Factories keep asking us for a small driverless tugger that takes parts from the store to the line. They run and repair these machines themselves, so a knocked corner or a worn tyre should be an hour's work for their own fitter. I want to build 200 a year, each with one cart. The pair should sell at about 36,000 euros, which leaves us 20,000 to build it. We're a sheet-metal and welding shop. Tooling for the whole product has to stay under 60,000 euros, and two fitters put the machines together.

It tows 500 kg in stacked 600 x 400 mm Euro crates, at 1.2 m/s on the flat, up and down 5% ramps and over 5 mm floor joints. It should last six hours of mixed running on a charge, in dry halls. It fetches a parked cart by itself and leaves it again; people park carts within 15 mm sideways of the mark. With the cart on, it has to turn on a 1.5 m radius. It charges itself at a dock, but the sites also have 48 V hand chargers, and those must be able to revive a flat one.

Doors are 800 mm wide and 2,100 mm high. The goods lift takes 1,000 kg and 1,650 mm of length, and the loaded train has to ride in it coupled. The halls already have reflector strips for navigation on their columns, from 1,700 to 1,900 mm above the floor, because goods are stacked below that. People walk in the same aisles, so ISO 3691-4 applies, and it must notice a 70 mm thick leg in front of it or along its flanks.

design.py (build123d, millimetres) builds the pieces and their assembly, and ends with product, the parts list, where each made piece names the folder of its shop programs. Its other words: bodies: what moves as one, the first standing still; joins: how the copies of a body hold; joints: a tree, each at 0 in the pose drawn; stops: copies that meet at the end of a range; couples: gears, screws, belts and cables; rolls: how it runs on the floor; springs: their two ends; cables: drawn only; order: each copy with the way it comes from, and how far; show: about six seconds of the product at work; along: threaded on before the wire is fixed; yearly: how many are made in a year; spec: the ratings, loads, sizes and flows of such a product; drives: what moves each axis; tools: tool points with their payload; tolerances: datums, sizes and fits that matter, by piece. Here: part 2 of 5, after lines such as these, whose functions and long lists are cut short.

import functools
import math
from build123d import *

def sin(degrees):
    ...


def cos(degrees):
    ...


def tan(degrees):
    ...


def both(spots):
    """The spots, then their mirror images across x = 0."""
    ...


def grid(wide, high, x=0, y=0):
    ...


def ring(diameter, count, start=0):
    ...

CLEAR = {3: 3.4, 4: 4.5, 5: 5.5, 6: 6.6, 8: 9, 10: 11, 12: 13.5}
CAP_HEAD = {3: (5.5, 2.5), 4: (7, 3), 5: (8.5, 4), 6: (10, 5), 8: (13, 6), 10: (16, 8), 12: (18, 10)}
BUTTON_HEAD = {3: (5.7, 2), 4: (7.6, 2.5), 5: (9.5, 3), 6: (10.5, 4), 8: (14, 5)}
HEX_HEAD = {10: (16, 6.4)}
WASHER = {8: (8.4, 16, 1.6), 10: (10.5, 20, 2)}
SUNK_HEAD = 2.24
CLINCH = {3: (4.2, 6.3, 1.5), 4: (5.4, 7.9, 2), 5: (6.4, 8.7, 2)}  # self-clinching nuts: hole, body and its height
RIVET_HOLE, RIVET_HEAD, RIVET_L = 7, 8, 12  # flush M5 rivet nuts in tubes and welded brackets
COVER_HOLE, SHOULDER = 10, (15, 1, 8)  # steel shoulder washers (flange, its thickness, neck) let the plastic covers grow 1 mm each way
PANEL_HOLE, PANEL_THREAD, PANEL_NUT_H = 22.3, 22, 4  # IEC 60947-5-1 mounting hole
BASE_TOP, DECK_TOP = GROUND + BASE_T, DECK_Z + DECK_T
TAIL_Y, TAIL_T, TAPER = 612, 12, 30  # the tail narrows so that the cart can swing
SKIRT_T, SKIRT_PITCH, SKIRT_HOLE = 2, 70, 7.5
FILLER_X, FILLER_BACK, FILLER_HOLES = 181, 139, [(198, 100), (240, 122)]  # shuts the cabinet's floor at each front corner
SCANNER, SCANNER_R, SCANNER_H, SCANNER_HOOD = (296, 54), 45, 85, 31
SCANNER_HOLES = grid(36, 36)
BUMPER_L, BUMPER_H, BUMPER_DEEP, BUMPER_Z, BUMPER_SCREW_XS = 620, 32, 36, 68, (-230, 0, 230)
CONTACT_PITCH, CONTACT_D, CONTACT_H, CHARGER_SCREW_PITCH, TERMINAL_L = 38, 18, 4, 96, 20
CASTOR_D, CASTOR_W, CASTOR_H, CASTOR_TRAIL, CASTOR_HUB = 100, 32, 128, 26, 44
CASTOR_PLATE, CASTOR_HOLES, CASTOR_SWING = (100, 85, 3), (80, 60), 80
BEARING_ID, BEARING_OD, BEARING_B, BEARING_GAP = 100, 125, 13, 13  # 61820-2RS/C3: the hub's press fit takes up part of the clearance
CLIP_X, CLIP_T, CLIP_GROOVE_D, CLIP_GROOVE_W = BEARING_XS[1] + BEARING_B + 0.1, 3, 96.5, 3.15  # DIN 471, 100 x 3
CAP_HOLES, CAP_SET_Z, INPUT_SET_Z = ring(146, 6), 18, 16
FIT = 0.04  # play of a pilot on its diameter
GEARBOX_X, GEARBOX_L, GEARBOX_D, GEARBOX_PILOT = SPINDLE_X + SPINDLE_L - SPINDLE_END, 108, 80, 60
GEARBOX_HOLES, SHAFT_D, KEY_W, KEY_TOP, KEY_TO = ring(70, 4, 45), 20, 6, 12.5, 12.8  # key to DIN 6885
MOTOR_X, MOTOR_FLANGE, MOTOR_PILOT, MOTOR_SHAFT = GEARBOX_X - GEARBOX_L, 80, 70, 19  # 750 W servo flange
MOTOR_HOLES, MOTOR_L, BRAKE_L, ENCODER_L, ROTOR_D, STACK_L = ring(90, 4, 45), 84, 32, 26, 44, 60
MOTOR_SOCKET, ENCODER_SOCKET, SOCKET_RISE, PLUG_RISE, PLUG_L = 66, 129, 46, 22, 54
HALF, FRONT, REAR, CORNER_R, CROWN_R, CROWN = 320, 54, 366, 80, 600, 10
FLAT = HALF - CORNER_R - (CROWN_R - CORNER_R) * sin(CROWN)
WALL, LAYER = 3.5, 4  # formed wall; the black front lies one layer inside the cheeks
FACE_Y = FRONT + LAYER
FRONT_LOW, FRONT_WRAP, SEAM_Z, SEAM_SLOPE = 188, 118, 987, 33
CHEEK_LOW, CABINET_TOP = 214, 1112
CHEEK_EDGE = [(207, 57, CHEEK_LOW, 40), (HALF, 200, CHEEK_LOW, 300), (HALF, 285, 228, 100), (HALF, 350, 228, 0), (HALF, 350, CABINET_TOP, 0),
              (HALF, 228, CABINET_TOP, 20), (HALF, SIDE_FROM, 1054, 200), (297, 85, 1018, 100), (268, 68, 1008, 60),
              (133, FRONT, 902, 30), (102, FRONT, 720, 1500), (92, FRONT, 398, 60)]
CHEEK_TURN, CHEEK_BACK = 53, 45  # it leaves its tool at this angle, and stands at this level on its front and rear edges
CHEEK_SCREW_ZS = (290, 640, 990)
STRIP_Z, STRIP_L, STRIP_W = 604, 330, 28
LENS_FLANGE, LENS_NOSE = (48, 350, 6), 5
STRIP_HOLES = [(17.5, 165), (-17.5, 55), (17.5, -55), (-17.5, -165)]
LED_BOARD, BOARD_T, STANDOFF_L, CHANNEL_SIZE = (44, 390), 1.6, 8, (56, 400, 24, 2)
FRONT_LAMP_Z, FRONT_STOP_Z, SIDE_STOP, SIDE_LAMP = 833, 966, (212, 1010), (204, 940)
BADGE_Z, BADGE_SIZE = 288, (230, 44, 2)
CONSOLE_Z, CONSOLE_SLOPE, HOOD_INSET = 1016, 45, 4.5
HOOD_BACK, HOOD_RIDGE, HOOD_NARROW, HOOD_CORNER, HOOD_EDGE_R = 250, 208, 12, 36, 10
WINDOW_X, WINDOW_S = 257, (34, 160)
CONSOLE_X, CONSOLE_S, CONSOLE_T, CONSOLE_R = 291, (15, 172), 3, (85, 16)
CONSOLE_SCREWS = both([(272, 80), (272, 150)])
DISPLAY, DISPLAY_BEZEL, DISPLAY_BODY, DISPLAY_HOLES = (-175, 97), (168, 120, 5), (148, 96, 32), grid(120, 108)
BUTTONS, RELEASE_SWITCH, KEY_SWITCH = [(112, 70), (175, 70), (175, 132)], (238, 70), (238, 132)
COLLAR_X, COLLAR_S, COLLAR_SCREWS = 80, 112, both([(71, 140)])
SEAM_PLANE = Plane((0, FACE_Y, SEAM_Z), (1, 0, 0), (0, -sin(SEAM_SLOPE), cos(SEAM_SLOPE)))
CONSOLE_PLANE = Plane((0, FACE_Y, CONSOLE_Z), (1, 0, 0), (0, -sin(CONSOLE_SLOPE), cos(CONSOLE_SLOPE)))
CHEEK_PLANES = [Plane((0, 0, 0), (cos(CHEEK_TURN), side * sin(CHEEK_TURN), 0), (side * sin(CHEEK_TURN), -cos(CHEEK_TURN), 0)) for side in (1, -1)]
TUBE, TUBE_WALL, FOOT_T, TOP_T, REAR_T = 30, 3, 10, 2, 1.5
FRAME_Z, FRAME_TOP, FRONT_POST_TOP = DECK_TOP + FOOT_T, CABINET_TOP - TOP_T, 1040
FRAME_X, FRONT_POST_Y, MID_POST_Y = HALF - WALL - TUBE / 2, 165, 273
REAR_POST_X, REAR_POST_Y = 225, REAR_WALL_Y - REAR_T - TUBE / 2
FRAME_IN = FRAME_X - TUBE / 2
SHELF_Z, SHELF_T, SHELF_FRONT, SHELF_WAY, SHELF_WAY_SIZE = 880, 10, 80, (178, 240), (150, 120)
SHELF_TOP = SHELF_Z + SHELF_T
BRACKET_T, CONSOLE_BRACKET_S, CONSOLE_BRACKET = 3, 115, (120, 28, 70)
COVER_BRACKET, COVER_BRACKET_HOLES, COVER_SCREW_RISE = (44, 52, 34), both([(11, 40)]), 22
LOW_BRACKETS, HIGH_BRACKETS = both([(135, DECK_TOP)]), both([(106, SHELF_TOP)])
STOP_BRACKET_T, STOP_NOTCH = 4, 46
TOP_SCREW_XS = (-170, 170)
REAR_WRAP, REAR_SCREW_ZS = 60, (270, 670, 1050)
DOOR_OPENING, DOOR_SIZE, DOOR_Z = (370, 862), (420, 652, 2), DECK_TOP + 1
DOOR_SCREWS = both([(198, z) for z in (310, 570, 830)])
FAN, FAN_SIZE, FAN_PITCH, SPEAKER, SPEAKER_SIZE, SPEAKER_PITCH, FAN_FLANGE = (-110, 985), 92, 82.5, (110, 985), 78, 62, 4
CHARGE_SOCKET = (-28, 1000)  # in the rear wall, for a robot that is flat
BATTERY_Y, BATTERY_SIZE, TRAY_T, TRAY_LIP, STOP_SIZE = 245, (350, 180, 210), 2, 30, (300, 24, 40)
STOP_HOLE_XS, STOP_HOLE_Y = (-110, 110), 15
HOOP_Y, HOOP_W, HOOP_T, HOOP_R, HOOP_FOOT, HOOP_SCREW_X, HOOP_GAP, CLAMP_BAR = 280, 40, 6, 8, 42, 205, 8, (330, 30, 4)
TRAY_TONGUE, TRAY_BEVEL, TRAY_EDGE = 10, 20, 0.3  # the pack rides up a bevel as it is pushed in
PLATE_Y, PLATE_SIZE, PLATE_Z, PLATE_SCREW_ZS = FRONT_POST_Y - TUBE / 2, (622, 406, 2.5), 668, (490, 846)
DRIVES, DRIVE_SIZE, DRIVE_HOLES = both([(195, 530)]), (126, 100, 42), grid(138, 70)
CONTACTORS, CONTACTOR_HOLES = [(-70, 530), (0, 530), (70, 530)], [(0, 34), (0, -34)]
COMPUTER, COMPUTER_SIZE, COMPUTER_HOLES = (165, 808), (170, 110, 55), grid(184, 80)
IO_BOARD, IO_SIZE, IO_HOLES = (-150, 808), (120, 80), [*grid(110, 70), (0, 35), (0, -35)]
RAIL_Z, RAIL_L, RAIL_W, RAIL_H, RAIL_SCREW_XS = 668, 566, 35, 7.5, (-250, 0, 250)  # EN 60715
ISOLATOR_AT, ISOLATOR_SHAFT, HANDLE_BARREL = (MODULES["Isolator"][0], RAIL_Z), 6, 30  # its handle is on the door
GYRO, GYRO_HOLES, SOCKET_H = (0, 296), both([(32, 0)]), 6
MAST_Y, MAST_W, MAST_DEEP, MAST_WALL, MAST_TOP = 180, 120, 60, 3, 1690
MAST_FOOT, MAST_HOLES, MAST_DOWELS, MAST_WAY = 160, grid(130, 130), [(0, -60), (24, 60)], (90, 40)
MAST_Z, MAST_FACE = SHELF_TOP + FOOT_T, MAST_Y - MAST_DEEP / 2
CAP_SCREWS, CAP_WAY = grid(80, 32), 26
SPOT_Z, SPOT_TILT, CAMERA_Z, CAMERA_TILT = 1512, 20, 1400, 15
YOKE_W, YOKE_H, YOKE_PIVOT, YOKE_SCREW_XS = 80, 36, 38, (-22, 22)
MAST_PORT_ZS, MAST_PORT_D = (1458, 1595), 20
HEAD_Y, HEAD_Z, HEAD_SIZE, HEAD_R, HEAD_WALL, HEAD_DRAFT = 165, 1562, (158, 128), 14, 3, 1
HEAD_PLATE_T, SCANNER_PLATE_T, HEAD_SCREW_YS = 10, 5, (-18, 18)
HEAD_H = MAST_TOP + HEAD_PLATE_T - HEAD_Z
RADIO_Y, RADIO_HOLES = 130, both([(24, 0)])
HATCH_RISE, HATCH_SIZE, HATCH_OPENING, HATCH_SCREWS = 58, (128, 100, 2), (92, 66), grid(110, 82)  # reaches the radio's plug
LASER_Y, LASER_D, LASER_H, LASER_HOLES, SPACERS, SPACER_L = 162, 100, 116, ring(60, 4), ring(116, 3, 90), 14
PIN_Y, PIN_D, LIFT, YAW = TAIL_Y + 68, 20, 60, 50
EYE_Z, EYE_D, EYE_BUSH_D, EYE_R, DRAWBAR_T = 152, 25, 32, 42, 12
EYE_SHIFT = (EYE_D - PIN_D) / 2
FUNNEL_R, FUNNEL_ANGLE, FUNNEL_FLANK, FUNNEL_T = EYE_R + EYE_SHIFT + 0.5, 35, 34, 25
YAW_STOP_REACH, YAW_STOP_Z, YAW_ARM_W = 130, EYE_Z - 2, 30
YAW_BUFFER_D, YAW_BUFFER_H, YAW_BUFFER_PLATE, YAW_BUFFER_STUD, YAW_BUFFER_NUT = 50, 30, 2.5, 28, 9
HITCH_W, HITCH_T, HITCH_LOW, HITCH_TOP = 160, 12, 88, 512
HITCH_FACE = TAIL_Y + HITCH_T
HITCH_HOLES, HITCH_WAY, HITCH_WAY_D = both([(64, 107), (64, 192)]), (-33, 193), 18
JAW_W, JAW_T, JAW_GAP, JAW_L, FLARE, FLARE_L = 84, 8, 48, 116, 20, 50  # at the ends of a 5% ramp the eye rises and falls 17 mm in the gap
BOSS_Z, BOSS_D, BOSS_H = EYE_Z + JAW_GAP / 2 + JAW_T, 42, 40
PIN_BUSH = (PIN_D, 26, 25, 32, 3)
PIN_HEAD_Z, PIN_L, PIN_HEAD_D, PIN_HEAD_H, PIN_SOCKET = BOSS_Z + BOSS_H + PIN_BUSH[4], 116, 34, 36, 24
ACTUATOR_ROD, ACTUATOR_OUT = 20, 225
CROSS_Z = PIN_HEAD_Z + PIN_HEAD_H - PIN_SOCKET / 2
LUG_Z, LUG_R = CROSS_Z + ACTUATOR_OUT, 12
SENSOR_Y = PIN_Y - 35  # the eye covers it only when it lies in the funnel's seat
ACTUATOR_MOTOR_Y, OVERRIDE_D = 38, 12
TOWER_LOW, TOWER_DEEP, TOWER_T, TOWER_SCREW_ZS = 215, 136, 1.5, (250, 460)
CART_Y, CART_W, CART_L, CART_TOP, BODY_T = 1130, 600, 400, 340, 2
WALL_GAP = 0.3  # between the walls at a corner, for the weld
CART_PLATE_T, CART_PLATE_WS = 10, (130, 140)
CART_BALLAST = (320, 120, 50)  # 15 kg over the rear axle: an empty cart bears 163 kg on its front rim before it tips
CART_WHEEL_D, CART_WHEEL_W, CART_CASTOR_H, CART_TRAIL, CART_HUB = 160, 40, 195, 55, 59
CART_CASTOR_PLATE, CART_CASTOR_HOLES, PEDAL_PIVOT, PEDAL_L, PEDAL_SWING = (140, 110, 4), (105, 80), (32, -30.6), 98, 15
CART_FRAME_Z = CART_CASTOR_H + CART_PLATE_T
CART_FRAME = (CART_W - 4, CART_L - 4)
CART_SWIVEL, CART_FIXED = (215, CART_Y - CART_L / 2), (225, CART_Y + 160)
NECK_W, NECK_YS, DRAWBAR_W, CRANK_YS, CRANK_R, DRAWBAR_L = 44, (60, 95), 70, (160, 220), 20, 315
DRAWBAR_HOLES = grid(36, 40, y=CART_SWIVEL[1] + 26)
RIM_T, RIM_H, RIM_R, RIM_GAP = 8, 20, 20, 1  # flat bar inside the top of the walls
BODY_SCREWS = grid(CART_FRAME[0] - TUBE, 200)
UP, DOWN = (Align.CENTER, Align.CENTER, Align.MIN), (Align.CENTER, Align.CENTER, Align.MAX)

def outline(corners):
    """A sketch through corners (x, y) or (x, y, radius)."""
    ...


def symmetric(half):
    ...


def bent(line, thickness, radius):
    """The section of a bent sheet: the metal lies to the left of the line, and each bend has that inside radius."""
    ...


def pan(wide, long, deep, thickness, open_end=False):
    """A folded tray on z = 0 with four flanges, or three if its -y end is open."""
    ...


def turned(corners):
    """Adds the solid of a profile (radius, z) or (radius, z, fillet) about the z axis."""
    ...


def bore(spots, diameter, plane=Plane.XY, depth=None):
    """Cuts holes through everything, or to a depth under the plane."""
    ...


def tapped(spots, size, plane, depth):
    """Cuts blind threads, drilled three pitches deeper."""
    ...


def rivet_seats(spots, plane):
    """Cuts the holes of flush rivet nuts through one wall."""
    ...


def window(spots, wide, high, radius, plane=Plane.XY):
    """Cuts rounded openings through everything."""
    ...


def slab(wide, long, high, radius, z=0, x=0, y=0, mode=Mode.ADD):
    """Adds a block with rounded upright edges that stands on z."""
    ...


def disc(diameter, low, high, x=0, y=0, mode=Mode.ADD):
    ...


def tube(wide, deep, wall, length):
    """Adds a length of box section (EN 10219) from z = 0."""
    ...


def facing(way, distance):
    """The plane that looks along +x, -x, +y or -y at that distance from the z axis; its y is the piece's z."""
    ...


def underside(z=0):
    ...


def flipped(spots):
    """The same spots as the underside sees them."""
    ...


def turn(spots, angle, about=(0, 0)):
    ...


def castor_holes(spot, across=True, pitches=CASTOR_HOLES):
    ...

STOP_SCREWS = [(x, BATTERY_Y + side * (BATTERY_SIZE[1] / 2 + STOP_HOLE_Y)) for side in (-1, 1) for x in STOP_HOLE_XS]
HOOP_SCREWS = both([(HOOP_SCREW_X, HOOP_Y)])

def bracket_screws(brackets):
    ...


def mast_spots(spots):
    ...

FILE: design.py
def make_mast_shelf():
    with BuildPart() as shelf:
        extrude(symmetric([(FRAME_IN - 40, SHELF_FRONT, 10), (FRAME_IN, SHELF_FRONT + 40, 10), (FRAME_IN, REAR_POST_Y - TUBE / 2, 10)]), SHELF_T)
        window(both([SHELF_WAY]), *SHELF_WAY_SIZE, 20)  # air and cables
        window([(0, MAST_Y)], *MAST_WAY, 12)
        bore(mast_spots(MAST_HOLES), 10)
        bore(mast_spots(MAST_DOWELS), 8)
        bore(bracket_screws(HIGH_BRACKETS), 6)
        bore(turn(GYRO_HOLES, 0, GYRO), 4)
    return shelf.part


def make_console_bracket():
    with BuildPart() as bracket:
        long, flange, leg = CONSOLE_BRACKET
        extrude(Plane.XZ * bent([(0, -leg), (0, 0), (-flange, 0)], BRACKET_T, BRACKET_T), long / 2, both=True)
        rivet_seats([(x - FRAME_IN, s - CONSOLE_BRACKET_S) for x, s in CONSOLE_SCREWS if x > 0], Plane.XY)
    return bracket.part


def make_cover_bracket():
    with BuildPart() as bracket:
        wide, foot, high = COVER_BRACKET
        extrude(Plane.YZ * bent([(0, high), (0, 0), (foot, 0)], BRACKET_T, BRACKET_T), wide / 2, both=True)
        bore(COVER_BRACKET_HOLES, CLEAR[6])
        bore([(0, COVER_SCREW_RISE)], CLINCH[5][0], facing("-y", 0))
    return bracket.part


def make_stop_bracket():
    """Carries the front cover's top, and backs it round the stop button."""
    with BuildPart() as bracket:
        wide, foot, _ = COVER_BRACKET
        extrude(Plane.YZ * bent([(0, SEAM_Z - 2 - SHELF_TOP), (0, 0), (foot, 0)], STOP_BRACKET_T, STOP_BRACKET_T), HIGH_BRACKETS[0][0] + wide / 2, both=True)
        window([(0, foot)], MAST_FOOT + 8, foot - 8, 6)  # clears the mast's foot
        window([(0, FRONT_STOP_Z - SHELF_TOP + STOP_NOTCH / 2)], STOP_NOTCH, 2 * STOP_NOTCH, STOP_NOTCH / 2 - 3, facing("-y", 0))
        bore([(x, y - FACE_Y - WALL) for x, y in bracket_screws(HIGH_BRACKETS)], CLEAR[6])
        bore([(x, COVER_SCREW_RISE) for x, _ in HIGH_BRACKETS], CLINCH[5][0], facing("-y", 0))
    return bracket.part


# ---- Covers. Each formed one is drawn with z the way it leaves its tool.


def plan(inset=0, narrow=0, rear=None, rear_radius=None):
    """The cabinet's outline from above, so far inside the cheeks' skin."""
    rear, rear_radius, side = rear or REAR - inset, rear_radius or CORNER_R - inset, HALF - inset - narrow
    with BuildSketch() as sketch:
        with BuildLine():
            flat = Line((narrow - FLAT, FRONT + inset), (FLAT - narrow, FRONT + inset))
            crown = JernArc(flat @ 1, flat % 1, CROWN_R - inset, CROWN)
            corner = JernArc(crown @ 1, crown % 1, CORNER_R - inset, 90 - CROWN)
            flank = Line(corner @ 1, (side, rear - rear_radius))
            back = JernArc(flank @ 1, flank % 1, rear_radius, 90)
            mirror([crown, corner, flank, back], Plane.YZ)
            Line(back @ 1, (rear_radius - side, rear))
        make_face()
    return sketch.sketch


def cabinet(inset, low, high, plane):
    """The cabinet's body between two heights, in the coordinates of a plane."""
    with BuildPart() as body:
        extrude(Plane.XY.offset(low) * plan(inset), high - low, dir=(0, 0, 1))
    return plane.to_local_coords(body.part)


def seen_from(plane, other):
    return Plane(plane.location.inverse() * other.location)


def cheek_outline():
    return outline([(x * cos(CHEEK_TURN) + y * sin(CHEEK_TURN), z, radius) for x, y, z, radius in CHEEK_EDGE])


CHEEK_SCREWS = [(y, z) for y in (FRONT_POST_Y, MID_POST_Y) for z in CHEEK_SCREW_ZS]


@functools.cache
def make_left_cheek():
    skin, room = (cabinet(inset, CHEEK_LOW - 10, CABINET_TOP + 10, CHEEK_PLANES[0]) for inset in (0, WALL))
    side = seen_from(CHEEK_PLANES[0], facing("+x", HALF))
    with BuildPart() as cheek:
        add(skin)
        add(room, mode=Mode.SUBTRACT)
        extrude(Plane.XY.offset(CHEEK_BACK) * cheek_outline(), HALF, mode=Mode.INTERSECT)
        bore(CHEEK_SCREWS, COVER_HOLE, side, 2 * WALL)
        bore([SIDE_STOP, SIDE_LAMP], PANEL_HOLE, side, 2 * WALL)
    return cheek.part


def make_right_cheek():
    with BuildPart() as cheek:
        add(mirror(make_left_cheek(), Plane.YZ, mode=Mode.PRIVATE))
    return cheek.part


COVER_SCREWS = [(x, z + COVER_SCREW_RISE) for x, z in LOW_BRACKETS + HIGH_BRACKETS]


def make_front_cover():
    skin, room = (cabinet(inset, FRONT_LOW, SEAM_Z - 0.5, Plane.XZ) for inset in (LAYER, LAYER + WALL))
    with BuildPart() as cover:
        add(skin)
        add(room, mode=Mode.SUBTRACT)
        split(bisect_by=Plane.XY.offset(-FRONT_WRAP))
        with BuildSketch():
            with Locations((0, STRIP_Z)):
                SlotOverall(STRIP_L, STRIP_W, rotation=90)
        extrude(amount=-FRONT_WRAP, mode=Mode.SUBTRACT)
        bore([(0, FRONT_LAMP_Z), (0, FRONT_STOP_Z)], PANEL_HOLE)
        bore(COVER_SCREWS, COVER_HOLE)
    return cover.part


def make_corner_filler():
    shape = plan(LAYER + WALL + 2)
    with BuildPart() as filler:
        extrude(shape, SKIRT_T, dir=(0, 0, 1))
        split(bisect_by=facing("+x", FILLER_X))
        split(bisect_by=facing("-y", -FILLER_BACK))
        bore(FILLER_HOLES, CLEAR[5])
    return filler.part


def hood_body(wall=0.0):
    """The hood as a solid, lofted from the seam up to the console's slope; with a wall, the room inside, which follows the lean of each side."""
    rims = [(SEAM_PLANE, plan(HOOD_INSET + wall, 0.05 * wall, HOOD_BACK - 0.8 * wall, HOOD_CORNER - wall)),
            (CONSOLE_PLANE.offset(-wall), plan(HOOD_INSET + wall, HOOD_NARROW - 0.25 * wall, HOOD_RIDGE - 0.05 * wall, HOOD_CORNER - 0.65 * wall))]
    sections = [SEAM_PLANE.to_local_coords(section(extrude(rim, MAST_TOP, dir=(0, 0, 1)), plane).face()) for plane, rim in rims]
    with BuildPart() as body:
        loft(sections, ruled=True)
        fillet(body.faces().filter_by(lambda f: f.normal_at().Z > 0.95).sort_by(SortBy.AREA)[-1].edges(), HOOD_EDGE_R - wall)
    return body.part


def hood_window():
    """The opening under the console plate, as the seam plane sees it."""
    low, high = (SEAM_PLANE.to_local_coords(CONSOLE_PLANE.from_local_coords((0, s))).Y for s in WINDOW_S)
    return (0, (low + high) / 2), 2 * WINDOW_X, high - low, 12


MAST_OPENING = ((0, MAST_Y), MAST_W + 3, MAST_DEEP + 3, 2 * MAST_WALL + 1.5)


def make_hood():
    skin, room = hood_body(), hood_body(WALL)
    with BuildPart() as hood:
        add(skin)
        add(room, mode=Mode.SUBTRACT)
        spot, *size = hood_window()
        window([spot], *size)
        window([MAST_OPENING[0]], *MAST_OPENING[1:], seen_from(SEAM_PLANE, Plane.XY))
        bore(CONSOLE_SCREWS, CLEAR[6], seen_from(SEAM_PLANE, CONSOLE_PLANE.offset(1)), 2 * WALL)
    return hood.part


def mast_notch(lift):
    """Cuts the mast's notch into a plate that lies so far above the console's slope."""
    start = (MAST_FACE - 1 - FACE_Y) / cos(CONSOLE_SLOPE) + lift * tan(CONSOLE_SLOPE)
    window([(0, start + MAST_DEEP)], MAST_W + 2, 2 * MAST_DEEP, 4)


def make_console_plate():
    with BuildPart() as plate:
        extrude(symmetric([(CONSOLE_X, s, radius) for s, radius in zip(CONSOLE_S, CONSOLE_R)]), CONSOLE_T)
        mast_notch(0)
        window([DISPLAY], DISPLAY_BODY[0] + 1, DISPLAY_BODY[1] + 1, 3)
        bore(turn(DISPLAY_HOLES, 0, DISPLAY), CLEAR[3])
        bore([*BUTTONS, RELEASE_SWITCH, KEY_SWITCH], PANEL_HOLE)
        bore(CONSOLE_SCREWS, CLEAR[6])
        bore(COLLAR_SCREWS, CLINCH[4][0])
    return plate.part


def make_mast_collar():
    with BuildPart() as collar:
        extrude(symmetric([(COLLAR_X, COLLAR_S, 8), (COLLAR_X, CONSOLE_S[1], 3)]), CONSOLE_T)
        mast_notch(CONSOLE_T)
        bore(COLLAR_SCREWS, CLEAR[4])
    return collar.part


TOP_SCREWS = [(x, y) for y in (MID_POST_Y, REAR_POST_Y) for x in TOP_SCREW_XS]


def make_top_plate():
    shape, hood = plan(HOOD_INSET), plan(HOOD_INSET - 1, 0, HOOD_BACK + 1, HOOD_CORNER + 1)
    with BuildPart() as plate:
        extrude(shape, TOP_T, dir=(0, 0, 1))
        extrude(hood, TOP_T, dir=(0, 0, 1), mode=Mode.SUBTRACT)
        split(bisect_by=facing("+y", HOOD_BACK - 18))
        bore(TOP_SCREWS, CLEAR[6])
    return plate.part


REAR_SCREWS = both([(REAR_POST_X, z) for z in REAR_SCREW_ZS])


def make_rear_wall():
    """Drawn as seen from behind: x across, y the height above the floor, z rearward from its outer face."""
    radius, flat = CORNER_R - HOOD_INSET, HALF - CORNER_R
    with BuildPart() as wall:
        with BuildSketch(Plane.XZ.offset(-DECK_TOP)):
            with BuildLine():
                for inset in (0, REAR_T):
                    middle = Line((-flat, -inset), (flat, -inset))
                    JernArc(middle @ 1, (1, 0), radius - inset, -REAR_WRAP)
                    JernArc(middle @ 0, (-1, 0), radius - inset, REAR_WRAP)
                for side in (-1, 1):
                    Line(*[(side * (flat + r * sin(REAR_WRAP)), r * cos(REAR_WRAP) - radius) for r in (radius, radius - REAR_T)])
            make_face()
        extrude(amount=FRAME_TOP - DECK_TOP, dir=(0, 1, 0))
        window([(0, DOOR_OPENING[1] / 2)], *DOOR_OPENING, 12)
        window([(-FAN[0] + x, FAN[1]) for x in range(-32, 33, 8)], 5, 68, 2.4)
        window([(-SPEAKER[0] + x, SPEAKER[1]) for x in range(-20, 21, 8)], 5, 46, 2.4)
        bore(grid(FAN_PITCH, FAN_PITCH, -FAN[0], FAN[1]) + grid(SPEAKER_PITCH, SPEAKER_PITCH, -SPEAKER[0], SPEAKER[1]), CLEAR[4])
        bore([CHARGE_SOCKET], PANEL_HOLE)
        bore(REAR_SCREWS, CLEAR[6])
        bore(DOOR_SCREWS, CLINCH[5][0])
    return wall.part


DOOR_MID = DOOR_Z + DOOR_SIZE[1] / 2


def make_service_door():
    with BuildPart() as door:
        slab(*DOOR_SIZE, 10)
        bore([(x, z - DOOR_MID) for x, z in DOOR_SCREWS], CLEAR[6])
        bore([(ISOLATOR_AT[0], ISOLATOR_AT[1] - DOOR_MID)], PANEL_HOLE)
        window([(x, y) for x in (-80, 0, 80) for y in range(-90, -9, 16)], 64, 6, 2.9)  # air inlet
    return door.part


def make_light_lens():
    with BuildPart() as lens:
        slab(*LENS_FLANGE, 4, z=-LENS_FLANGE[2])
        with BuildSketch():
            SlotOverall(STRIP_L - 1, STRIP_W - 1, rotation=90)
        extrude(amount=LENS_NOSE)
        bore(STRIP_HOLES, 3)
    return lens.part


def make_led_board():
    with BuildPart() as board:
        slab(*LED_BOARD, BOARD_T, 3)
        bore(STRIP_HOLES, 3.2)
    return board.part


def make_light_channel():
    with BuildPart() as channel:
        wide, long, deep, thickness = CHANNEL_SIZE
        extrude(Plane.XZ * bent([(-wide / 2, deep), (-wide / 2, 0), (wide / 2, 0), (wide / 2, deep)], thickness, thickness), long / 2, both=True)
        bore(STRIP_HOLES, CLEAR[3])
    return channel.part


def make_badge():
    with BuildPart() as badge:
        slab(*BADGE_SIZE, 14)
    return badge.part


# ---- Battery mounting and electrical plate


TRAY_END, TRAY_TONGUE_W = BATTERY_SIZE[1] / 2 + STOP_SIZE[1], BATTERY_SIZE[0] - 6


def folded_tray():
    with BuildPart() as tray:
        half = BATTERY_SIZE[0] / 2 + 1 + TRAY_T
        extrude(Plane.XZ.offset(TRAY_END) * bent([(-half, TRAY_LIP), (-half, 0), (half, 0), (half, TRAY_LIP)], TRAY_T, TRAY_T), 2 * TRAY_END - TRAY_TONGUE, dir=(0, 1, 0))
        Box(TRAY_TONGUE_W, TRAY_END, TRAY_T, align=(Align.CENTER, Align.MIN, Align.MIN))
        bore([(x, y - BATTERY_Y) for x, y in STOP_SCREWS], CLEAR[6])
    return tray.part


def make_battery_tray():
    blank, run = folded_tray(), (TRAY_T - TRAY_EDGE) / tan(TRAY_BEVEL)
    with BuildPart() as tray:
        add(blank)
        extrude(Plane.YZ * outline([(TRAY_END, TRAY_EDGE), (TRAY_END, TRAY_T), (TRAY_END - run, TRAY_T)]), TRAY_TONGUE_W, both=True, mode=Mode.SUBTRACT)
    return tray.part


def make_battery_stop():
    with BuildPart() as stop:
        long, foot, high = STOP_SIZE
        extrude(Plane.YZ * bent([(0, high), (0, 0), (foot, 0)], TRAY_T, TRAY_T), long / 2, both=True)
        bore([(x, STOP_HOLE_Y) for x in STOP_HOLE_XS], CLEAR[6])
    return stop.part


HOOP_H = TRAY_T + BATTERY_SIZE[2] + HOOP_GAP
CLAMP_SCREW_XS = (-150, 150)


def make_battery_hoop():
    with BuildPart() as hoop:
        half = BATTERY_SIZE[0] / 2 + 2 + TRAY_T
        line = [(-half - HOOP_FOOT, 0), (-half, 0), (-half, HOOP_H), (half, HOOP_H), (half, 0), (half + HOOP_FOOT, 0)]
        extrude(Plane.XZ * bent(line, HOOP_T, HOOP_R), HOOP_W / 2, both=True)
        bore([(x, 0) for x, _ in HOOP_SCREWS], CLEAR[6])
        bore([(x, 0) for x in CLAMP_SCREW_XS], 6)
    return hoop.part


def make_clamp_bar():
    """Spreads the clamp screws' force over the battery's case."""
    with BuildPart() as bar:
        slab(*CLAMP_BAR, 5)
    return bar.part


PLATE_SCREWS = both([(FRAME_X, z) for z in PLATE_SCREW_ZS])
DEVICE_SCREWS = [spot for places, holes in ((DRIVES, DRIVE_HOLES), (CONTACTORS, CONTACTOR_HOLES), ([COMPUTER], COMPUTER_HOLES)) for place in places for spot in turn(holes, 0, place)]
RAIL_SCREWS = [(x, RAIL_Z) for x in RAIL_SCREW_XS]


def make_electrical_plate():
    with BuildPart() as plate:
        slab(*PLATE_SIZE, 6, z=-PLATE_SIZE[2], y=PLATE_Z)
        bore(PLATE_SCREWS, CLEAR[6])
        bore(DEVICE_SCREWS + RAIL_SCREWS, CLINCH[4][0])
        bore(turn(IO_HOLES, 0, IO_BOARD), CLINCH[3][0])
    return plate.part


def make_io_board():
    with BuildPart() as board:
        slab(*IO_SIZE, BOARD_T, 3)
        bore(IO_HOLES, 3.2)
    return board.part


# ---- Mast and head


def make_mast_tube():
    with BuildPart() as mast:
        tube(MAST_W, MAST_DEEP, MAST_WALL, MAST_TOP - FOOT_T - MAST_Z)
        front = facing("-y", MAST_DEEP / 2)
        rivet_seats([(x, z - MAST_Z) for x in YOKE_SCREW_XS for z in (SPOT_Z, CAMERA_Z)], front)
        bore([(0, z - MAST_Z) for z in MAST_PORT_ZS], MAST_PORT_D, front, 2 * MAST_WALL)
    return mast.part


def make_mast_foot():
    with BuildPart() as foot:
        slab(MAST_FOOT, MAST_FOOT, FOOT_T, 10)
        window([(0, 0)], *MAST_WAY, 12)
        bore(MAST_HOLES, CLEAR[10])
        bore(MAST_DOWELS, 8.1)
    return foot.part


def make_mast_cap():
    with BuildPart() as cap:
        slab(MAST_W - 2, MAST_DEEP - 2, FOOT_T, 2 * MAST_WALL - 1)
        bore([(0, 0)], CAP_WAY)
        bore(CAP_SCREWS, 6)
    return cap.part


def make_tilt_bracket():
    with BuildPart() as yoke:
        half, reach = YOKE_W / 2 + BRACKET_T, YOKE_PIVOT + YOKE_H / 2
        extrude(bent([(half, -reach), (half, 0), (-half, 0), (-half, -reach)], BRACKET_T, BRACKET_T), YOKE_H / 2, both=True)
        fillet(yoke.edges().filter_by(Axis.X).group_by(Axis.Y)[0], 14)
        bore([(x, 0) for x in YOKE_SCREW_XS], CLEAR[5], facing("-y", 0))
        bore([(-YOKE_PIVOT, 0)], CLEAR[5], facing("+x", 0))
    return yoke.part


def head_cup(wall):
    """The head as a solid; with a wall, the room inside."""
    with BuildPart() as cup:
        with BuildSketch(Plane.XY.offset(wall)):
            RectangleRounded(HEAD_SIZE[0] - 2 * wall, HEAD_SIZE[1] - 2 * wall, HEAD_R - wall)
        extrude(amount=HEAD_H - wall, taper=-HEAD_DRAFT)
        fillet(cup.edges().group_by(Axis.Z)[0], 2 * HEAD_WALL - wall)
    return cup.part


def head_opening():
    """The mast passes here, with room in front for its grommet."""
    with BuildSketch() as sketch:
        with Locations((0, MAST_Y - HEAD_Y - 1)):
            RectangleRounded(MAST_W + 2, MAST_DEEP + 4, 5)
    return sketch.sketch


HEAD_FLANK = HEAD_SIZE[0] / 2 + (HEAD_H - HEAD_PLATE_T / 2) * tan(HEAD_DRAFT)
HEAD_PLATE_SIZE = [round(size + 2 * (HEAD_H - HEAD_PLATE_T - HEAD_WALL) * tan(HEAD_DRAFT) - 2 * HEAD_WALL - 0.1, 1) for size in HEAD_SIZE]


HATCH_PLANE = Plane((0, -HEAD_SIZE[1] / 2 - HATCH_RISE * tan(HEAD_DRAFT), HATCH_RISE), (1, 0, 0), (0, -cos(HEAD_DRAFT), -sin(HEAD_DRAFT)))


def make_head_shell():
    skin, room, opening = head_cup(0), head_cup(HEAD_WALL), head_opening()
    with BuildPart() as shell:
        add(skin)
        add(room, mode=Mode.SUBTRACT)
        extrude(opening, HEAD_WALL, mode=Mode.SUBTRACT)
        with BuildSketch(HATCH_PLANE):
            RectangleRounded(*HATCH_OPENING, 10)
        extrude(amount=2 * HEAD_WALL, both=True, mode=Mode.SUBTRACT)
        rivet_seats(HATCH_SCREWS, HATCH_PLANE)
        bore([(y, HEAD_H - HEAD_PLATE_T / 2) for y in HEAD_SCREW_YS], CLEAR[4], facing("+x", 0))
    return shell.part


def make_head_hatch():
    with BuildPart() as hatch:
        slab(*HATCH_SIZE, 8)
        bore(HATCH_SCREWS, CLEAR[5])
    return hatch.part


def make_head_plate():
    with BuildPart() as plate:
        slab(*HEAD_PLATE_SIZE, HEAD_PLATE_T, HEAD_R, y=HEAD_Y)
        bore(mast_spots([(0, 0)]), CAP_WAY)
        bore(mast_spots(CAP_SCREWS), CLEAR[6])
        bore(turn(RADIO_HOLES, 0, (0, RADIO_Y)), CLEAR[4])
        bore(turn(SPACERS, 0, (0, LASER_Y)), 6)
        for way, side in (("+x", 1), ("-x", -1)):
            tapped([(side * (HEAD_Y + y), HEAD_PLATE_T / 2) for y in HEAD_SCREW_YS], 4, facing(way, HEAD_PLATE_SIZE[0] / 2), 10)
    return plate.part


def make_scanner_plate():
    with BuildPart() as plate:
        disc(LASER_D + 36, 0, SCANNER_PLATE_T)
        bore([(0, MAST_Y - LASER_Y - 4)], 16)
        bore(LASER_HOLES, CLEAR[5])
        bore(SPACERS, CLEAR[6])
    return plate.part


# ---- Hitch


def make_hitch_plate():
    with BuildPart() as plate:
        slab(HITCH_W, HITCH_TOP - HITCH_LOW, HITCH_T, 4, y=(HITCH_TOP + HITCH_LOW) / 2)
        bore(HITCH_HOLES, CLEAR[12])
        bore([(-HITCH_WAY[0], HITCH_WAY[1])], HITCH_WAY_D)
        for way, side in (("+x", 1), ("-x", -1)):
            tapped([(side * z, HITCH_T / 2) for z in TOWER_SCREW_ZS], 5, facing(way, HITCH_W / 2), 11)
    return plate.part


def jaw(pin_hole, sensor=False):
    """A jaw lies on z = 0 and flares upward at its mouth."""
    with BuildPart() as plate:
        extrude(Plane.YZ * bent([(0, 0), (JAW_L, 0), (JAW_L + FLARE_L * cos(FLARE), FLARE_L * sin(FLARE))], JAW_T, 10), JAW_W / 2, both=True)
        fillet(plate.edges().filter_by(lambda edge: abs(edge.length - JAW_T) < 0.01 and edge.center().Y > JAW_L), 12)
        bore([(0, PIN_Y - HITCH_FACE)], pin_hole)
        if sensor:
            bore([(0, SENSOR_Y - HITCH_FACE)], 12)
    return plate.part


def make_upper_jaw():
    return jaw(PIN_D + 2, sensor=True)


def make_lower_jaw():
    return jaw(PIN_D + 0.5)


YAW_SEAT = DRAWBAR_W / 2 + YAW_BUFFER_H


def yaw_seats(y, z):
    """The places of both buffers, for a pin at that y; each looks at the flank of the drawbar at full yaw."""
    return [Location((0, y, z), -side * YAW) * facing(way, -YAW_SEAT).location * Pos(-side * YAW_STOP_REACH) for side, way in ((1, "-x"), (-1, "+x"))]


def make_eye_stop():
    """A funnel that leads an eye from 22 mm aside into a seat round the pin; once coupled, the eye stays clear of it. Its arms carry the yaw buffers."""
    with BuildPart() as stop:
        pin, tip = PIN_Y - HITCH_FACE, YAW_STOP_REACH + YAW_BUFFER_D / 2
        tangent, mouth = turn([(FUNNEL_R, 0), (FUNNEL_R, FUNNEL_FLANK)], -FUNNEL_ANGLE, (0, pin))
        arm = turn([(YAW_SEAT + YAW_ARM_W, tip), (YAW_SEAT, tip), (YAW_SEAT, tip - YAW_BUFFER_D - 4)], -YAW, (0, pin))
        root = (arm[0][0] - arm[0][1] * tan(YAW), 0)
        with BuildSketch():
            add(symmetric([root, (*arm[0], 12), (*arm[1], 2), arm[2], (*mouth, 3), tangent]))
            with Locations((0, pin)):
                Circle(FUNNEL_R, mode=Mode.SUBTRACT)
        extrude(amount=FUNNEL_T)
        for seat in yaw_seats(pin, YAW_STOP_Z - EYE_Z + FUNNEL_T / 2):
            bore([(0, 0)], 10, Plane(seat), YAW_ARM_W)
    return stop.part


def make_pin_boss():
    with BuildPart() as boss:
        turned([(PIN_BUSH[1] / 2, 0), (BOSS_D / 2, 0), (BOSS_D / 2, BOSS_H - 1), (BOSS_D / 2 - 1, BOSS_H), (PIN_BUSH[1] / 2 + 0.5, BOSS_H), (PIN_BUSH[1] / 2, BOSS_H - 0.5)])
    return boss.part


def make_actuator_lug():
    with BuildPart() as lug:
        reach = PIN_Y - HITCH_FACE
        extrude(outline([(0, -LUG_R), (reach + LUG_R, -LUG_R, LUG_R - 2), (reach + LUG_R, LUG_R, LUG_R - 2), (0, 2 * LUG_R)]), JAW_T)
        bore([(reach, 0)], 6.2)
    return lug.part


PIN_PLAY, PIN_TIP, PIN_FORK = 0.06, (6, 9), ACTUATOR_ROD + 0.5

def make_hitch_pin():
    with BuildPart() as pin:
        shank, head = (PIN_D - PIN_PLAY) / 2, PIN_HEAD_D / 2
        turned([(0, -PIN_L), (shank - PIN_TIP[0], -PIN_L), (shank, PIN_TIP[1] - PIN_L), (shank, 0), (head, 0), (head, PIN_HEAD_H), (0, PIN_HEAD_H)])
        with Locations((0, 0, PIN_HEAD_H)):  # fork for the actuator's rod
            Box(PIN_FORK, 2 * PIN_HEAD_D, PIN_SOCKET, align=DOWN, mode=Mode.SUBTRACT)
        bore([(0, CROSS_Z - PIN_HEAD_Z)], 6.2, facing("+x", 0))
    return pin.part


TOWER_MID = (TOWER_LOW + HITCH_TOP + 1 + TOWER_T) / 2


def make_hitch_cover():
    tray = pan(HITCH_W + 2 * TOWER_T, 2 * (TOWER_MID - TOWER_LOW), TOWER_DEEP, TOWER_T, open_end=True)
    with BuildPart() as cover:
        add(tray)
        bore([(z - TOWER_MID, TOWER_DEEP - HITCH_T / 2) for z in TOWER_SCREW_ZS], CLEAR[5], facing("+x", 0))
        bore([(0, TAIL_Y + TOWER_DEEP - PIN_Y - ACTUATOR_MOTOR_Y)], OVERRIDE_D, facing("+y", TOWER_MID - TOWER_LOW), 2 * TOWER_T)  # a hex key winds the pin up by hand
    return cover.part


# ---- Cart


def cranked_bar(eye):
    """About the hitch pin, which bears on the front of the eye."""
    rise = CART_CASTOR_H - EYE_Z - DRAWBAR_T / 2
    with BuildPart() as bar:
        with BuildSketch() as shape:
            with Locations((0, EYE_SHIFT)):
                Circle(EYE_R)
            add(symmetric([(NECK_W / 2, 0), (NECK_W / 2, NECK_YS[0], 20), (DRAWBAR_W / 2, NECK_YS[1], 20), (DRAWBAR_W / 2, DRAWBAR_L, 8)]))
            fillet(shape.vertices().filter_by(lambda v: abs(abs(v.X) - NECK_W / 2) < 0.01 and v.Y < EYE_R + EYE_SHIFT), 6)
        extrude(amount=rise + DRAWBAR_T)
        side = bent([(-2 * EYE_R, 0), (CRANK_YS[0], 0), (CRANK_YS[1], rise), (DRAWBAR_L + 1, rise)], DRAWBAR_T, CRANK_R)
        extrude(Plane.YZ * side, 2 * EYE_R, both=True, mode=Mode.INTERSECT)
        bore([(0, EYE_SHIFT)], eye)
        bore([(x, y - PIN_Y) for x, y in DRAWBAR_HOLES], CLEAR[10])
    return bar.part


def make_drawbar():
    return cranked_bar(EYE_BUSH_D)


def mitred(length):
    """A side of the cart's frame, along z; its +x face is the long one."""
    with BuildPart() as rail:
        tube(TUBE, TUBE, TUBE_WALL, length)
        split(bisect_by=Plane((TUBE / 2, 0, 0), z_dir=(1, 0, 1)))
        split(bisect_by=Plane((TUBE / 2, 0, length), z_dir=(1, 0, -1)))
    return rail.part


def make_cart_cross_tube():
    blank = mitred(CART_FRAME[0])
    with BuildPart() as rail:
        add(blank)
        bore([(0, CART_FRAME[0] / 2)], 4, facing("-x", TUBE / 2), 2 * TUBE_WALL)  # vent for welding
    return rail.part


def make_cart_side_tube():
    blank = mitred(CART_FRAME[1])
    with BuildPart() as rail:
        add(blank)
        rivet_seats([(0, CART_FRAME[1] / 2 + y) for x, y in BODY_SCREWS if x > 0], facing("+y", TUBE / 2))
    return rail.part


CART_SPAN = CART_FRAME[0] - 2 * TUBE


def make_cart_middle_tube():
    with BuildPart() as rail:
        tube(TUBE, TUBE, TUBE_WALL, CART_SPAN)
        bore([(0, CART_SPAN / 2)], 4, facing("-x", TUBE / 2), 2 * TUBE_WALL)  # vent for welding
    return rail.part


def cart_plate(spot, wide, across, more_holes=()):
    with BuildPart() as plate:
        slab(CART_FRAME[0] - 16, wide, CART_PLATE_T, 6)
        window(both([(95, 0)]), 100, wide - 50, 20)
        bore([(x, y - spot[1]) for x, y in [*castor_holes(spot, across, CART_CASTOR_HOLES), *more_holes]], 10)
    return plate.part


def make_cart_front_plate():
    return cart_plate(CART_SWIVEL, CART_PLATE_WS[0], True, DRAWBAR_HOLES)


def make_cart_rear_plate():
    return cart_plate(CART_FIXED, CART_PLATE_WS[1], False)


def make_cart_ballast():
    """A length of flat bar, welded under the rear plate between the castors."""
    with BuildPart() as ballast:
        Box(*CART_BALLAST, align=UP)
    return ballast.part


def make_cart_body():
    """Its walls meet corner to corner, and are welded there."""
    deep, corner = CART_TOP - CART_FRAME_Z - TUBE, 2 * BODY_T + 1
    tray = pan(CART_W, CART_L, deep, BODY_T)
    with BuildPart() as body:
        add(tray)
        with Locations(*both([((CART_W - BODY_T) / 2, 0, corner)])):
            Box(BODY_T, CART_L - 2 * (BODY_T + WALL_GAP), deep - corner, align=UP)
        with Locations(*[(0, side * (CART_L - BODY_T) / 2, corner) for side in (-1, 1)]):
            Box(CART_W - 2 * (BODY_T + WALL_GAP), BODY_T, deep - corner, align=UP)
        bore(BODY_SCREWS, CLEAR[6])
    return body.part


def make_cart_rim():
    """One half of the ring that ties the walls together; the crate bears on it, and its foot stands inside it."""
    with BuildPart() as rim:
        x, y = CART_W / 2 - BODY_T, CART_L / 2 - BODY_T
        extrude(bent([(x, RIM_GAP / 2), (x, y), (-x, y), (-x, RIM_GAP / 2)], RIM_T, RIM_R - RIM_T / 2), RIM_H / 2, both=True)
    return rim.part


# ---- Standard parts and bought units


def key_socket(across, top, depth, y=0):
    with BuildSketch(Plane.XY.offset(top), mode=Mode.PRIVATE) as sketch:
        with Locations((0, y)):
            RegularPolygon(across / 2, 6, major_radius=False)
    extrude(sketch.sketch, -depth, mode=Mode.SUBTRACT)


def hexagon(across, low, high):
    with BuildSketch(Plane.XY.offset(low), mode=Mode.PRIVATE) as sketch:
        RegularPolygon(across / 2, 6, major_radius=False)
    extrude(sketch.sketch, high - low)


@functools.cache
def make_screw(name):
    """A screw by its standard's name: ISO4762 M8x12, ISO7380 M5x12, ISO10642 M10x25, ISO4017 M10x80 or ISO4026 M6x10."""
    kind, size = name.split()
    d, length = map(float, size.lstrip("M").split("x"))
    shank = [(0, -length), (0.4 * d, -length), (d / 2, 0.1 * d - length)]
    with BuildPart() as screw:
        if kind == "ISO4762":
            head, key = CAP_HEAD[d]
            turned([*shank, (d / 2, 0), (head / 2, 0), (head / 2, 0.9 * d), (head / 2 - 0.1 * d, d), (0, d)])
            key_socket(key, d, 0.55 * d)
        elif kind == "ISO10642":
            turned([*shank, (d / 2, (1 - SUNK_HEAD) * d / 2), (SUNK_HEAD * d / 2, 0), (0, 0)])
            key_socket(round(0.62 * d), 0, 0.4 * d)
        elif kind == "ISO4017":
            turned([*shank, (d / 2, 0), (0, 0)])
            hexagon(HEX_HEAD[d][0], 0, HEX_HEAD[d][1])
        elif kind == "ISO4026":
            turned([*shank, (d / 2, 0), (0, 0)])
            key_socket(d / 2, 0, 0.39 * length)
        else:
            head, key = BUTTON_HEAD[d]
            turned([*shank, (d / 2, 0), (head / 2, 0), (head / 2, 0.1 * d), (0.38 * head, 0.38 * d), (0.24 * head, 0.55 * d), (0, 0.55 * d)])
            key_socket(key, 0.55 * d, 0.35 * d)
    return screw.part


def make_nut(size, across, high):
    with BuildPart() as nut:
        hexagon(across, 0, high)
        bore([(0, 0)], size)
    return nut.part


def make_washer(size):
    inside, outside, thickness = WASHER[size]
    with BuildPart() as washer:
        disc(outside, 0, thickness)
        bore([(0, 0)], inside)
    return washer.part


def make_spacer():
    with BuildPart() as spacer:
        disc(12, 0, SPACER_L)
        bore([(0, 0)], 6.4)
    return spacer.part


def make_clinch_nut(size):
    hole, body, high = CLINCH[size]
    with BuildPart() as nut:
        disc(body, 0, high)
        disc(hole, -0.9, 0)
        bore([(0, 0)], size)
    return nut.part


def make_rivet_nut():
    """As sold; setting folds its neck to a collar behind the wall"""
    with BuildPart() as nut:
        body, sunk = RIVET_HOLE / 2, (RIVET_HOLE - RIVET_HEAD) / 2
        turned([(2.8, 0), (RIVET_HEAD / 2, 0), (body, sunk), (body, -RIVET_L), (2.5, -RIVET_L), (2.5, -6), (2.8, -6)])
    return nut.part


def make_shoulder_washer():
    flange, thickness, neck = SHOULDER
    with BuildPart() as washer:
        disc(flange, 0, thickness)
        disc(neck, -WALL, 0)
        bore([(0, 0)], 5.3)
    return washer.part


def make_ring_terminal():
    with BuildPart() as terminal:
        disc(12, 0, 1)
        Box(5.6, 8.5, 1, align=(Align.CENTER, Align.MIN, Align.MIN))
        with Locations((0, 8, 0)):
            Box(5.6, 1, 9, align=UP)
        disc(6, 8, TERMINAL_L, y=8.5)
        bore([(0, 0)], 6.4)
    return terminal.part


def make_dowel(diameter, length):
    with BuildPart() as dowel:
        disc(diameter, 0, length)
        chamfer(dowel.edges().filter_by(GeomType.CIRCLE), 0.6)
    return dowel.part


def make_standoff():
    with BuildPart() as standoff:
        hexagon(5.5, 0, STANDOFF_L)
        disc(3, -6, 0)
        bore([(0, 0)], 3, Plane.XY.offset(STANDOFF_L), 6)
    return standoff.part


def make_bush(inside, outside, length, flange, thickness):
    with BuildPart() as bush:
        low, seat = thickness - length, (outside + 0.04) / 2  # r7 in an H7 bore
        turned([(inside / 2, low), (seat - 0.6, low), (seat, low + 0.6), (seat, 0), (flange / 2, 0), (flange / 2, thickness), (inside / 2, thickness)])
    return bush.part


def make_eye_bush():
    with BuildPart() as bush:
        outside = (EYE_BUSH_D + 0.06) / 2  # it springs out against its seat; its slit is left out
        turned([(EYE_D / 2, 0), (outside - 1, 0), (outside, 1), (outside, DRAWBAR_T), (EYE_D / 2 + 1, DRAWBAR_T), (EYE_D / 2, DRAWBAR_T - 1)])
    return bush.part


def make_tube_plug():
    with BuildPart() as plug:
        slab(TUBE, TUBE, 4, 2 * TUBE_WALL)
        slab(TUBE - 2 * TUBE_WALL, TUBE - 2 * TUBE_WALL, 12, TUBE_WALL, z=-12)
        slab(TUBE - 4 * TUBE_WALL, TUBE - 4 * TUBE_WALL, 12, 1, z=-12, mode=Mode.SUBTRACT)
    return plug.part


def make_grommet():
    with BuildPart() as grommet:
        hole, lip = MAST_PORT_D / 2, MAST_PORT_D / 2 + 2.5
        turned([(hole - 3, 2), (lip, 2, 1), (lip, 0), (hole, 0), (hole, -MAST_WALL), (hole + 0.8, -MAST_WALL), (hole - 1, -MAST_WALL - 3), (hole - 3, -MAST_WALL - 3)])
    return grommet.part


def bearing_ring(inside, outside):
    with BuildPart() as race:
        with BuildSketch(Plane.XZ) as sketch:
            with Locations(((inside + outside) / 4, BEARING_B / 2)):
                Rectangle((outside - inside) / 2, BEARING_B)
            chamfer(sketch.vertices(), 0.8)
        revolve(axis=Axis.Z)
    return race.part


def make_bearing_inner_ring():
    return bearing_ring(BEARING_ID, (BEARING_ID + BEARING_OD) / 2 - 0.1)


def make_bearing_outer_ring():
    return bearing_ring((BEARING_ID + BEARING_OD) / 2 + 0.1, BEARING_OD)


def make_circlip():
    with BuildPart() as clip:
        disc(BEARING_ID + 10, 0, CLIP_T)
        bore([(0, 0)], CLIP_GROOVE_D)
        Box(BEARING_ID, 6, 4 * CLIP_T, align=(Align.MIN, Align.CENTER, Align.CENTER), mode=Mode.SUBTRACT)
        bore([(BEARING_ID / 2 + 1, side * 7) for side in (-1, 1)], 3)
    return clip.part


def make_gearbox_case():
    with BuildPart() as case:
        slab(MOTOR_FLANGE, MOTOR_FLANGE, 10, 8, z=-GEARBOX_L)
        turned([(0, -GEARBOX_L), (GEARBOX_D / 2, -GEARBOX_L), (GEARBOX_D / 2, -1), (GEARBOX_D / 2 - 1, 0), ((GEARBOX_PILOT - FIT) / 2, 0), ((GEARBOX_PILOT - FIT) / 2, 3), (0, 3)])
        disc(64, -62, -16, mode=Mode.SUBTRACT)  # two planet stages run in the toothed wall
        disc(32.1, -GEARBOX_L, -62, mode=Mode.SUBTRACT)
        disc(MOTOR_PILOT, -GEARBOX_L, 3.5 - GEARBOX_L, mode=Mode.SUBTRACT)
        bore([(0, 0)], SHAFT_D + 5.1)
        bore(GEARBOX_HOLES, 6, Plane.XY, 12)
        bore(MOTOR_HOLES, 6)
        bore([(0, INPUT_SET_Z - GEARBOX_L)], 8, facing("+y", GEARBOX_D / 2), GEARBOX_D / 2)  # reaches the input's set screw
    return case.part


def make_gearbox_output():
    with BuildPart() as output:
        disc(63, -40, -16.1)
        disc(SHAFT_D + 5, -17, 4)
        disc(SHAFT_D - 0.02, 4, 39)
        chamfer(output.edges().group_by(Axis.Z)[-1], 1)
        with Locations((0, 0, 14)):
            Box(KEY_TOP, KEY_W - 0.02, 23, align=(Align.MIN, Align.CENTER, Align.MIN))
    return output.part


def make_gearbox_input():
    with BuildPart() as sun:
        disc(32, 5 - GEARBOX_L, -62.1)
        disc(63, -61.9, -40.1)
        disc(16, -63, -60)
        bore([(0, 0)], MOTOR_SHAFT, underside(-GEARBOX_L), 37)
        with Locations((0, 0, -GEARBOX_L)):
            Box(KEY_TO - 0.5, KEY_W, 37, align=(Align.MIN, Align.CENTER, Align.MIN), mode=Mode.SUBTRACT)
        bore([(0, INPUT_SET_Z - GEARBOX_L)], 5, facing("+y", 16), 16)
    return sun.part


def plug_socket(along):
    """Adds an M17 socket that stands up from the motor."""
    with BuildSketch(facing("+y", MOTOR_FLANGE / 2 - 3), mode=Mode.PRIVATE) as sketch:
        with Locations((0, -along)):
            Circle(9)
    extrude(sketch.sketch, SOCKET_RISE - MOTOR_FLANGE / 2 + 3)


def make_servo_plug():
    """The swivelling elbow of a socket, with its plug along -y."""
    with BuildPart() as plug:
        disc(16, 0, PLUG_RISE)
        with Locations(Location((0, 11, PLUG_RISE), (90, 0, 0))):
            Cylinder(10, PLUG_L + 11, align=UP)
    return plug.part


def make_servo_housing():
    with BuildPart() as housing:
        slab(MOTOR_FLANGE, MOTOR_FLANGE, MOTOR_L, 8, z=-MOTOR_L)
        bore(flipped(ring(100, 4, 45)), 23, underside(-MOTOR_L), MOTOR_L - 8)  # room for the flange screws
        disc(MOTOR_PILOT - FIT, 0, 3)
        plug_socket(MOTOR_SOCKET)
        disc(72, 4 - MOTOR_L, -12, mode=Mode.SUBTRACT)
        bore([(0, 0)], MOTOR_SHAFT + 0.1)
        bore(MOTOR_HOLES, CLEAR[6])
    return housing.part


def make_servo_stator():
    with BuildPart() as stator:
        disc(72, -16 - STACK_L, -16)
        bore([(0, 0)], ROTOR_D + 1)
    return stator.part


def make_servo_rotor():
    with BuildPart() as rotor:
        disc(MOTOR_SHAFT - 0.02, -MOTOR_L, 35)
        disc(ROTOR_D, -16 - STACK_L, -16)
        disc(12, 10 - MOTOR_L - BRAKE_L - ENCODER_L, -MOTOR_L)
        with Locations((0, 0, 8)):
            Box(KEY_TO - 0.8, KEY_W - 0.02, 25, align=(Align.MIN, Align.CENTER, Align.MIN))
    return rotor.part


def make_servo_brake():
    with BuildPart() as brake:
        disc(76, -MOTOR_L - BRAKE_L, -MOTOR_L)
        bore([(0, 0)], MOTOR_SHAFT + 1)
    return brake.part


def make_servo_encoder():
    with BuildPart() as encoder:
        top = -MOTOR_L - BRAKE_L
        disc(76, top - ENCODER_L, top)
        fillet(encoder.edges().group_by(Axis.Z)[0], 4)
        plug_socket(ENCODER_SOCKET)
        disc(12.1, top - ENCODER_L + 8, top, mode=Mode.SUBTRACT)
    return encoder.part


CASTOR_AXLE, CART_AXLE = CASTOR_D / 2 - CASTOR_H, CART_WHEEL_D / 2 - CART_CASTOR_H


def castor_legs(corners, hub, thickness, axle, bolt):
    """Adds two legs of that outline (y, z), and the axle bolt through them."""
    leg = outline(corners)
    for side in (-1, 1):
        extrude(Plane.YZ.offset(side * hub / 2) * leg, thickness, dir=(side, 0, 0))
    with Locations(Location((0, *axle), (0, 90, 0))):
        Cylinder(bolt / 2, hub + 2 * thickness)
        with Locations(*[(0, 0, side * (hub / 2 + thickness + 0.3 * bolt)) for side in (-1, 1)]):
            Cylinder(0.8 * bolt, 0.6 * bolt)


def make_swivel_plate():
    with BuildPart() as plate:
        slab(*CASTOR_PLATE, 7.5, z=-CASTOR_PLATE[2])
        bore(grid(*CASTOR_HOLES), CLEAR[8])
        turned([(0, -3), (23, -3), (29.5, -7.5), (6, -7.5), (6, -15.7), (9, -15.7), (6, -18.7), (0, -18.7)])  # upper race and king pin
    return plate.part


def make_swivel_fork():
    """Trails toward +y."""
    with BuildPart() as fork:
        turned([(0, -7.7), (29.5, -7.7), (32, -13), (32, -15.5), (0, -15.5)])
        with Locations((0, 0, -15.5)):
            Box(CASTOR_HUB + 5, 64, 2.5, align=UP)
        bore([(0, 0)], 12.2)
        foot = [(CASTOR_TRAIL + 13, CASTOR_AXLE + 4, 6), (CASTOR_TRAIL + 11, CASTOR_AXLE - 13, 8), (CASTOR_TRAIL - 11, CASTOR_AXLE - 13, 8)]
        castor_legs([(-32, -13), (32, -13), *foot], CASTOR_HUB, 2.5, (CASTOR_TRAIL, CASTOR_AXLE), 8)
    return fork.part


def castor_wheel(diameter, wide, hub, bolt):
    with BuildPart() as wheel:
        end, rim = hub / 2 - 0.2, 0.38 * diameter
        half = [(bolt / 2 + 0.1, end), (bolt + 1, end), (bolt + 1, 7), (rim - 2, 7), (rim, wide / 2), (diameter / 2, wide / 2, 5)]
        turned([*half, *[(r, -z, *rest) for r, z, *rest in reversed(half)]])
    return wheel.part


def make_castor_wheel():
    return castor_wheel(CASTOR_D, CASTOR_W, CASTOR_HUB, 8)


def make_cart_wheel():
    return castor_wheel(CART_WHEEL_D, CART_WHEEL_W, CART_HUB, 12)


def make_cart_swivel_plate():
    with BuildPart() as plate:
        slab(*CART_CASTOR_PLATE, 10, z=-CART_CASTOR_PLATE[2])
        bore(grid(*CART_CASTOR_HOLES), CLEAR[10])
        turned([(0, -4), (31, -4), (39.5, -10.5), (7, -10.5), (7, -22.2), (10.5, -22.2), (7, -26), (0, -26)])  # upper race and king pin
    return plate.part


def make_cart_swivel_fork():
    """Trails toward +y."""
    with BuildPart() as fork:
        turned([(0, -10.7), (39.5, -10.7), (43, -18), (43, -22), (0, -22)])
        with Locations((0, 0, -22)):
            Box(CART_HUB + 8, 86, 4, align=UP)
        bore([(0, 0)], 14.2)
        foot = [(CART_TRAIL + 16, CART_AXLE - 16, 12), (CART_TRAIL - 12, CART_AXLE - 16, 12)]
        castor_legs([(-43, -18), (43, -18), (CART_TRAIL + 18, CART_AXLE + 6, 12), *foot], CART_HUB, 4, (CART_TRAIL, CART_AXLE), 12)
    return fork.part


def make_brake_pedal():
    """About its rivet. Trodden down, it snaps over and presses on the tread."""
    with BuildPart() as pedal:
        extrude(Plane.YZ * outline([(-4.5, 4.5, 3), (29, -0.7), (60, -11), (PEDAL_L, -11), (PEDAL_L, -14), (59, -14), (27, -3.4), (20.8, -15.6), (12, -3.9), (-4.5, -4.5, 3)]), CART_HUB / 2 - 0.4, both=True)
        bore([(0, 0)], 5.2, facing("+x", 0))
    return pedal.part


def make_fixed_fork():
    with BuildPart() as fork:
        long, wide, thickness = CART_CASTOR_PLATE
        slab(wide, long, thickness, 10, z=-thickness)
        bore(grid(*CART_CASTOR_HOLES[::-1]), CLEAR[10])
        back = PEDAL_PIVOT[0] + 9
        castor_legs([(-38, -thickness), (back, -thickness), (back, PEDAL_PIVOT[1] - 6, 12), (15, CART_AXLE - 16, 12), (-15, CART_AXLE - 16, 12)], CART_HUB, 4, (0, CART_AXLE), 12)
        with Locations(Location((0, *PEDAL_PIVOT), (0, 90, 0))):  # the pedal's rivet
            Cylinder(2.5, CART_HUB + 10)
    return fork.part


def make_scanner_body():
    """Looks along +x."""
    with BuildPart() as body:
        disc(2 * SCANNER_R, 0, SCANNER_H - 2)
        extrude(outline([(0, -SCANNER_R), (0, SCANNER_R), (-SCANNER_R, 28, 6), (-SCANNER_R, -28, 6)]), SCANNER_H - 2)
        bore(SCANNER_HOLES, 6, underside(), 12)
    return body.part


def make_scanner_window():
    with BuildPart() as hood:
        extrude(outline([(0, -SCANNER_R), (0, SCANNER_R), (-SCANNER_R, 28, 6), (-SCANNER_R, -28, 6)]), 2)
        turned([(0, 0), (SCANNER_R, 0), (SCANNER_R, 2), (SCANNER_R - 9, 2), (SCANNER_R - 2, SCANNER_HOOD - 3), (SCANNER_R - 2, SCANNER_HOOD + 2, 2), (0, SCANNER_HOOD + 2)])
    return hood.part


def bumper_rail_section(play=0):
    return symmetric([(8 + play, 0), (8 + play, 5 - play), (10 + play, 5 - play), (10 + play, 7 + play)])


def make_bumper_rail():
    with BuildPart() as rail:
        extrude(Plane.YZ * bumper_rail_section(), BUMPER_L / 2, both=True)
        with Locations((0, 0, 2)):
            Box(BUMPER_L, 12, 6, align=UP, mode=Mode.SUBTRACT)
        bore([(x, 0) for x in BUMPER_SCREW_XS], CLEAR[5])
        bore([(BUMPER_H, 0)], 8)
    return rail.part


def make_bumper_edge():
    with BuildPart() as edge:
        extrude(Plane.YZ * symmetric([(BUMPER_H / 2, 0), (BUMPER_H / 2 - 2, BUMPER_DEEP, 11)]), BUMPER_L / 2, both=True)
        extrude(Plane.YZ * bumper_rail_section(0.1), BUMPER_L / 2, both=True, mode=Mode.SUBTRACT)
    return edge.part


def make_buffer_base():
    with BuildPart() as base:
        disc(YAW_BUFFER_D - 0.6, 0, YAW_BUFFER_PLATE)
        disc(10, -YAW_BUFFER_STUD, 0)
        chamfer(base.edges().group_by(Axis.Z)[0], 1)
    return base.part


def make_buffer_rubber():
    with BuildPart() as rubber:
        disc(YAW_BUFFER_D, YAW_BUFFER_PLATE, YAW_BUFFER_H - YAW_BUFFER_PLATE)
        bore([(0, 0)], 16, Plane.XY.offset(YAW_BUFFER_H), YAW_BUFFER_NUT + 1)
    return rubber.part


def make_buffer_face():
    """The steel face keeps the drawbar's edge from cutting the rubber."""
    with BuildPart() as face:
        disc(YAW_BUFFER_D - 0.6, YAW_BUFFER_H - YAW_BUFFER_PLATE, YAW_BUFFER_H)
        disc(16, YAW_BUFFER_H - YAW_BUFFER_NUT - 1, YAW_BUFFER_H)
        bore([(0, 0)], 10, Plane.XY.offset(YAW_BUFFER_H), YAW_BUFFER_NUT)
    return face.part
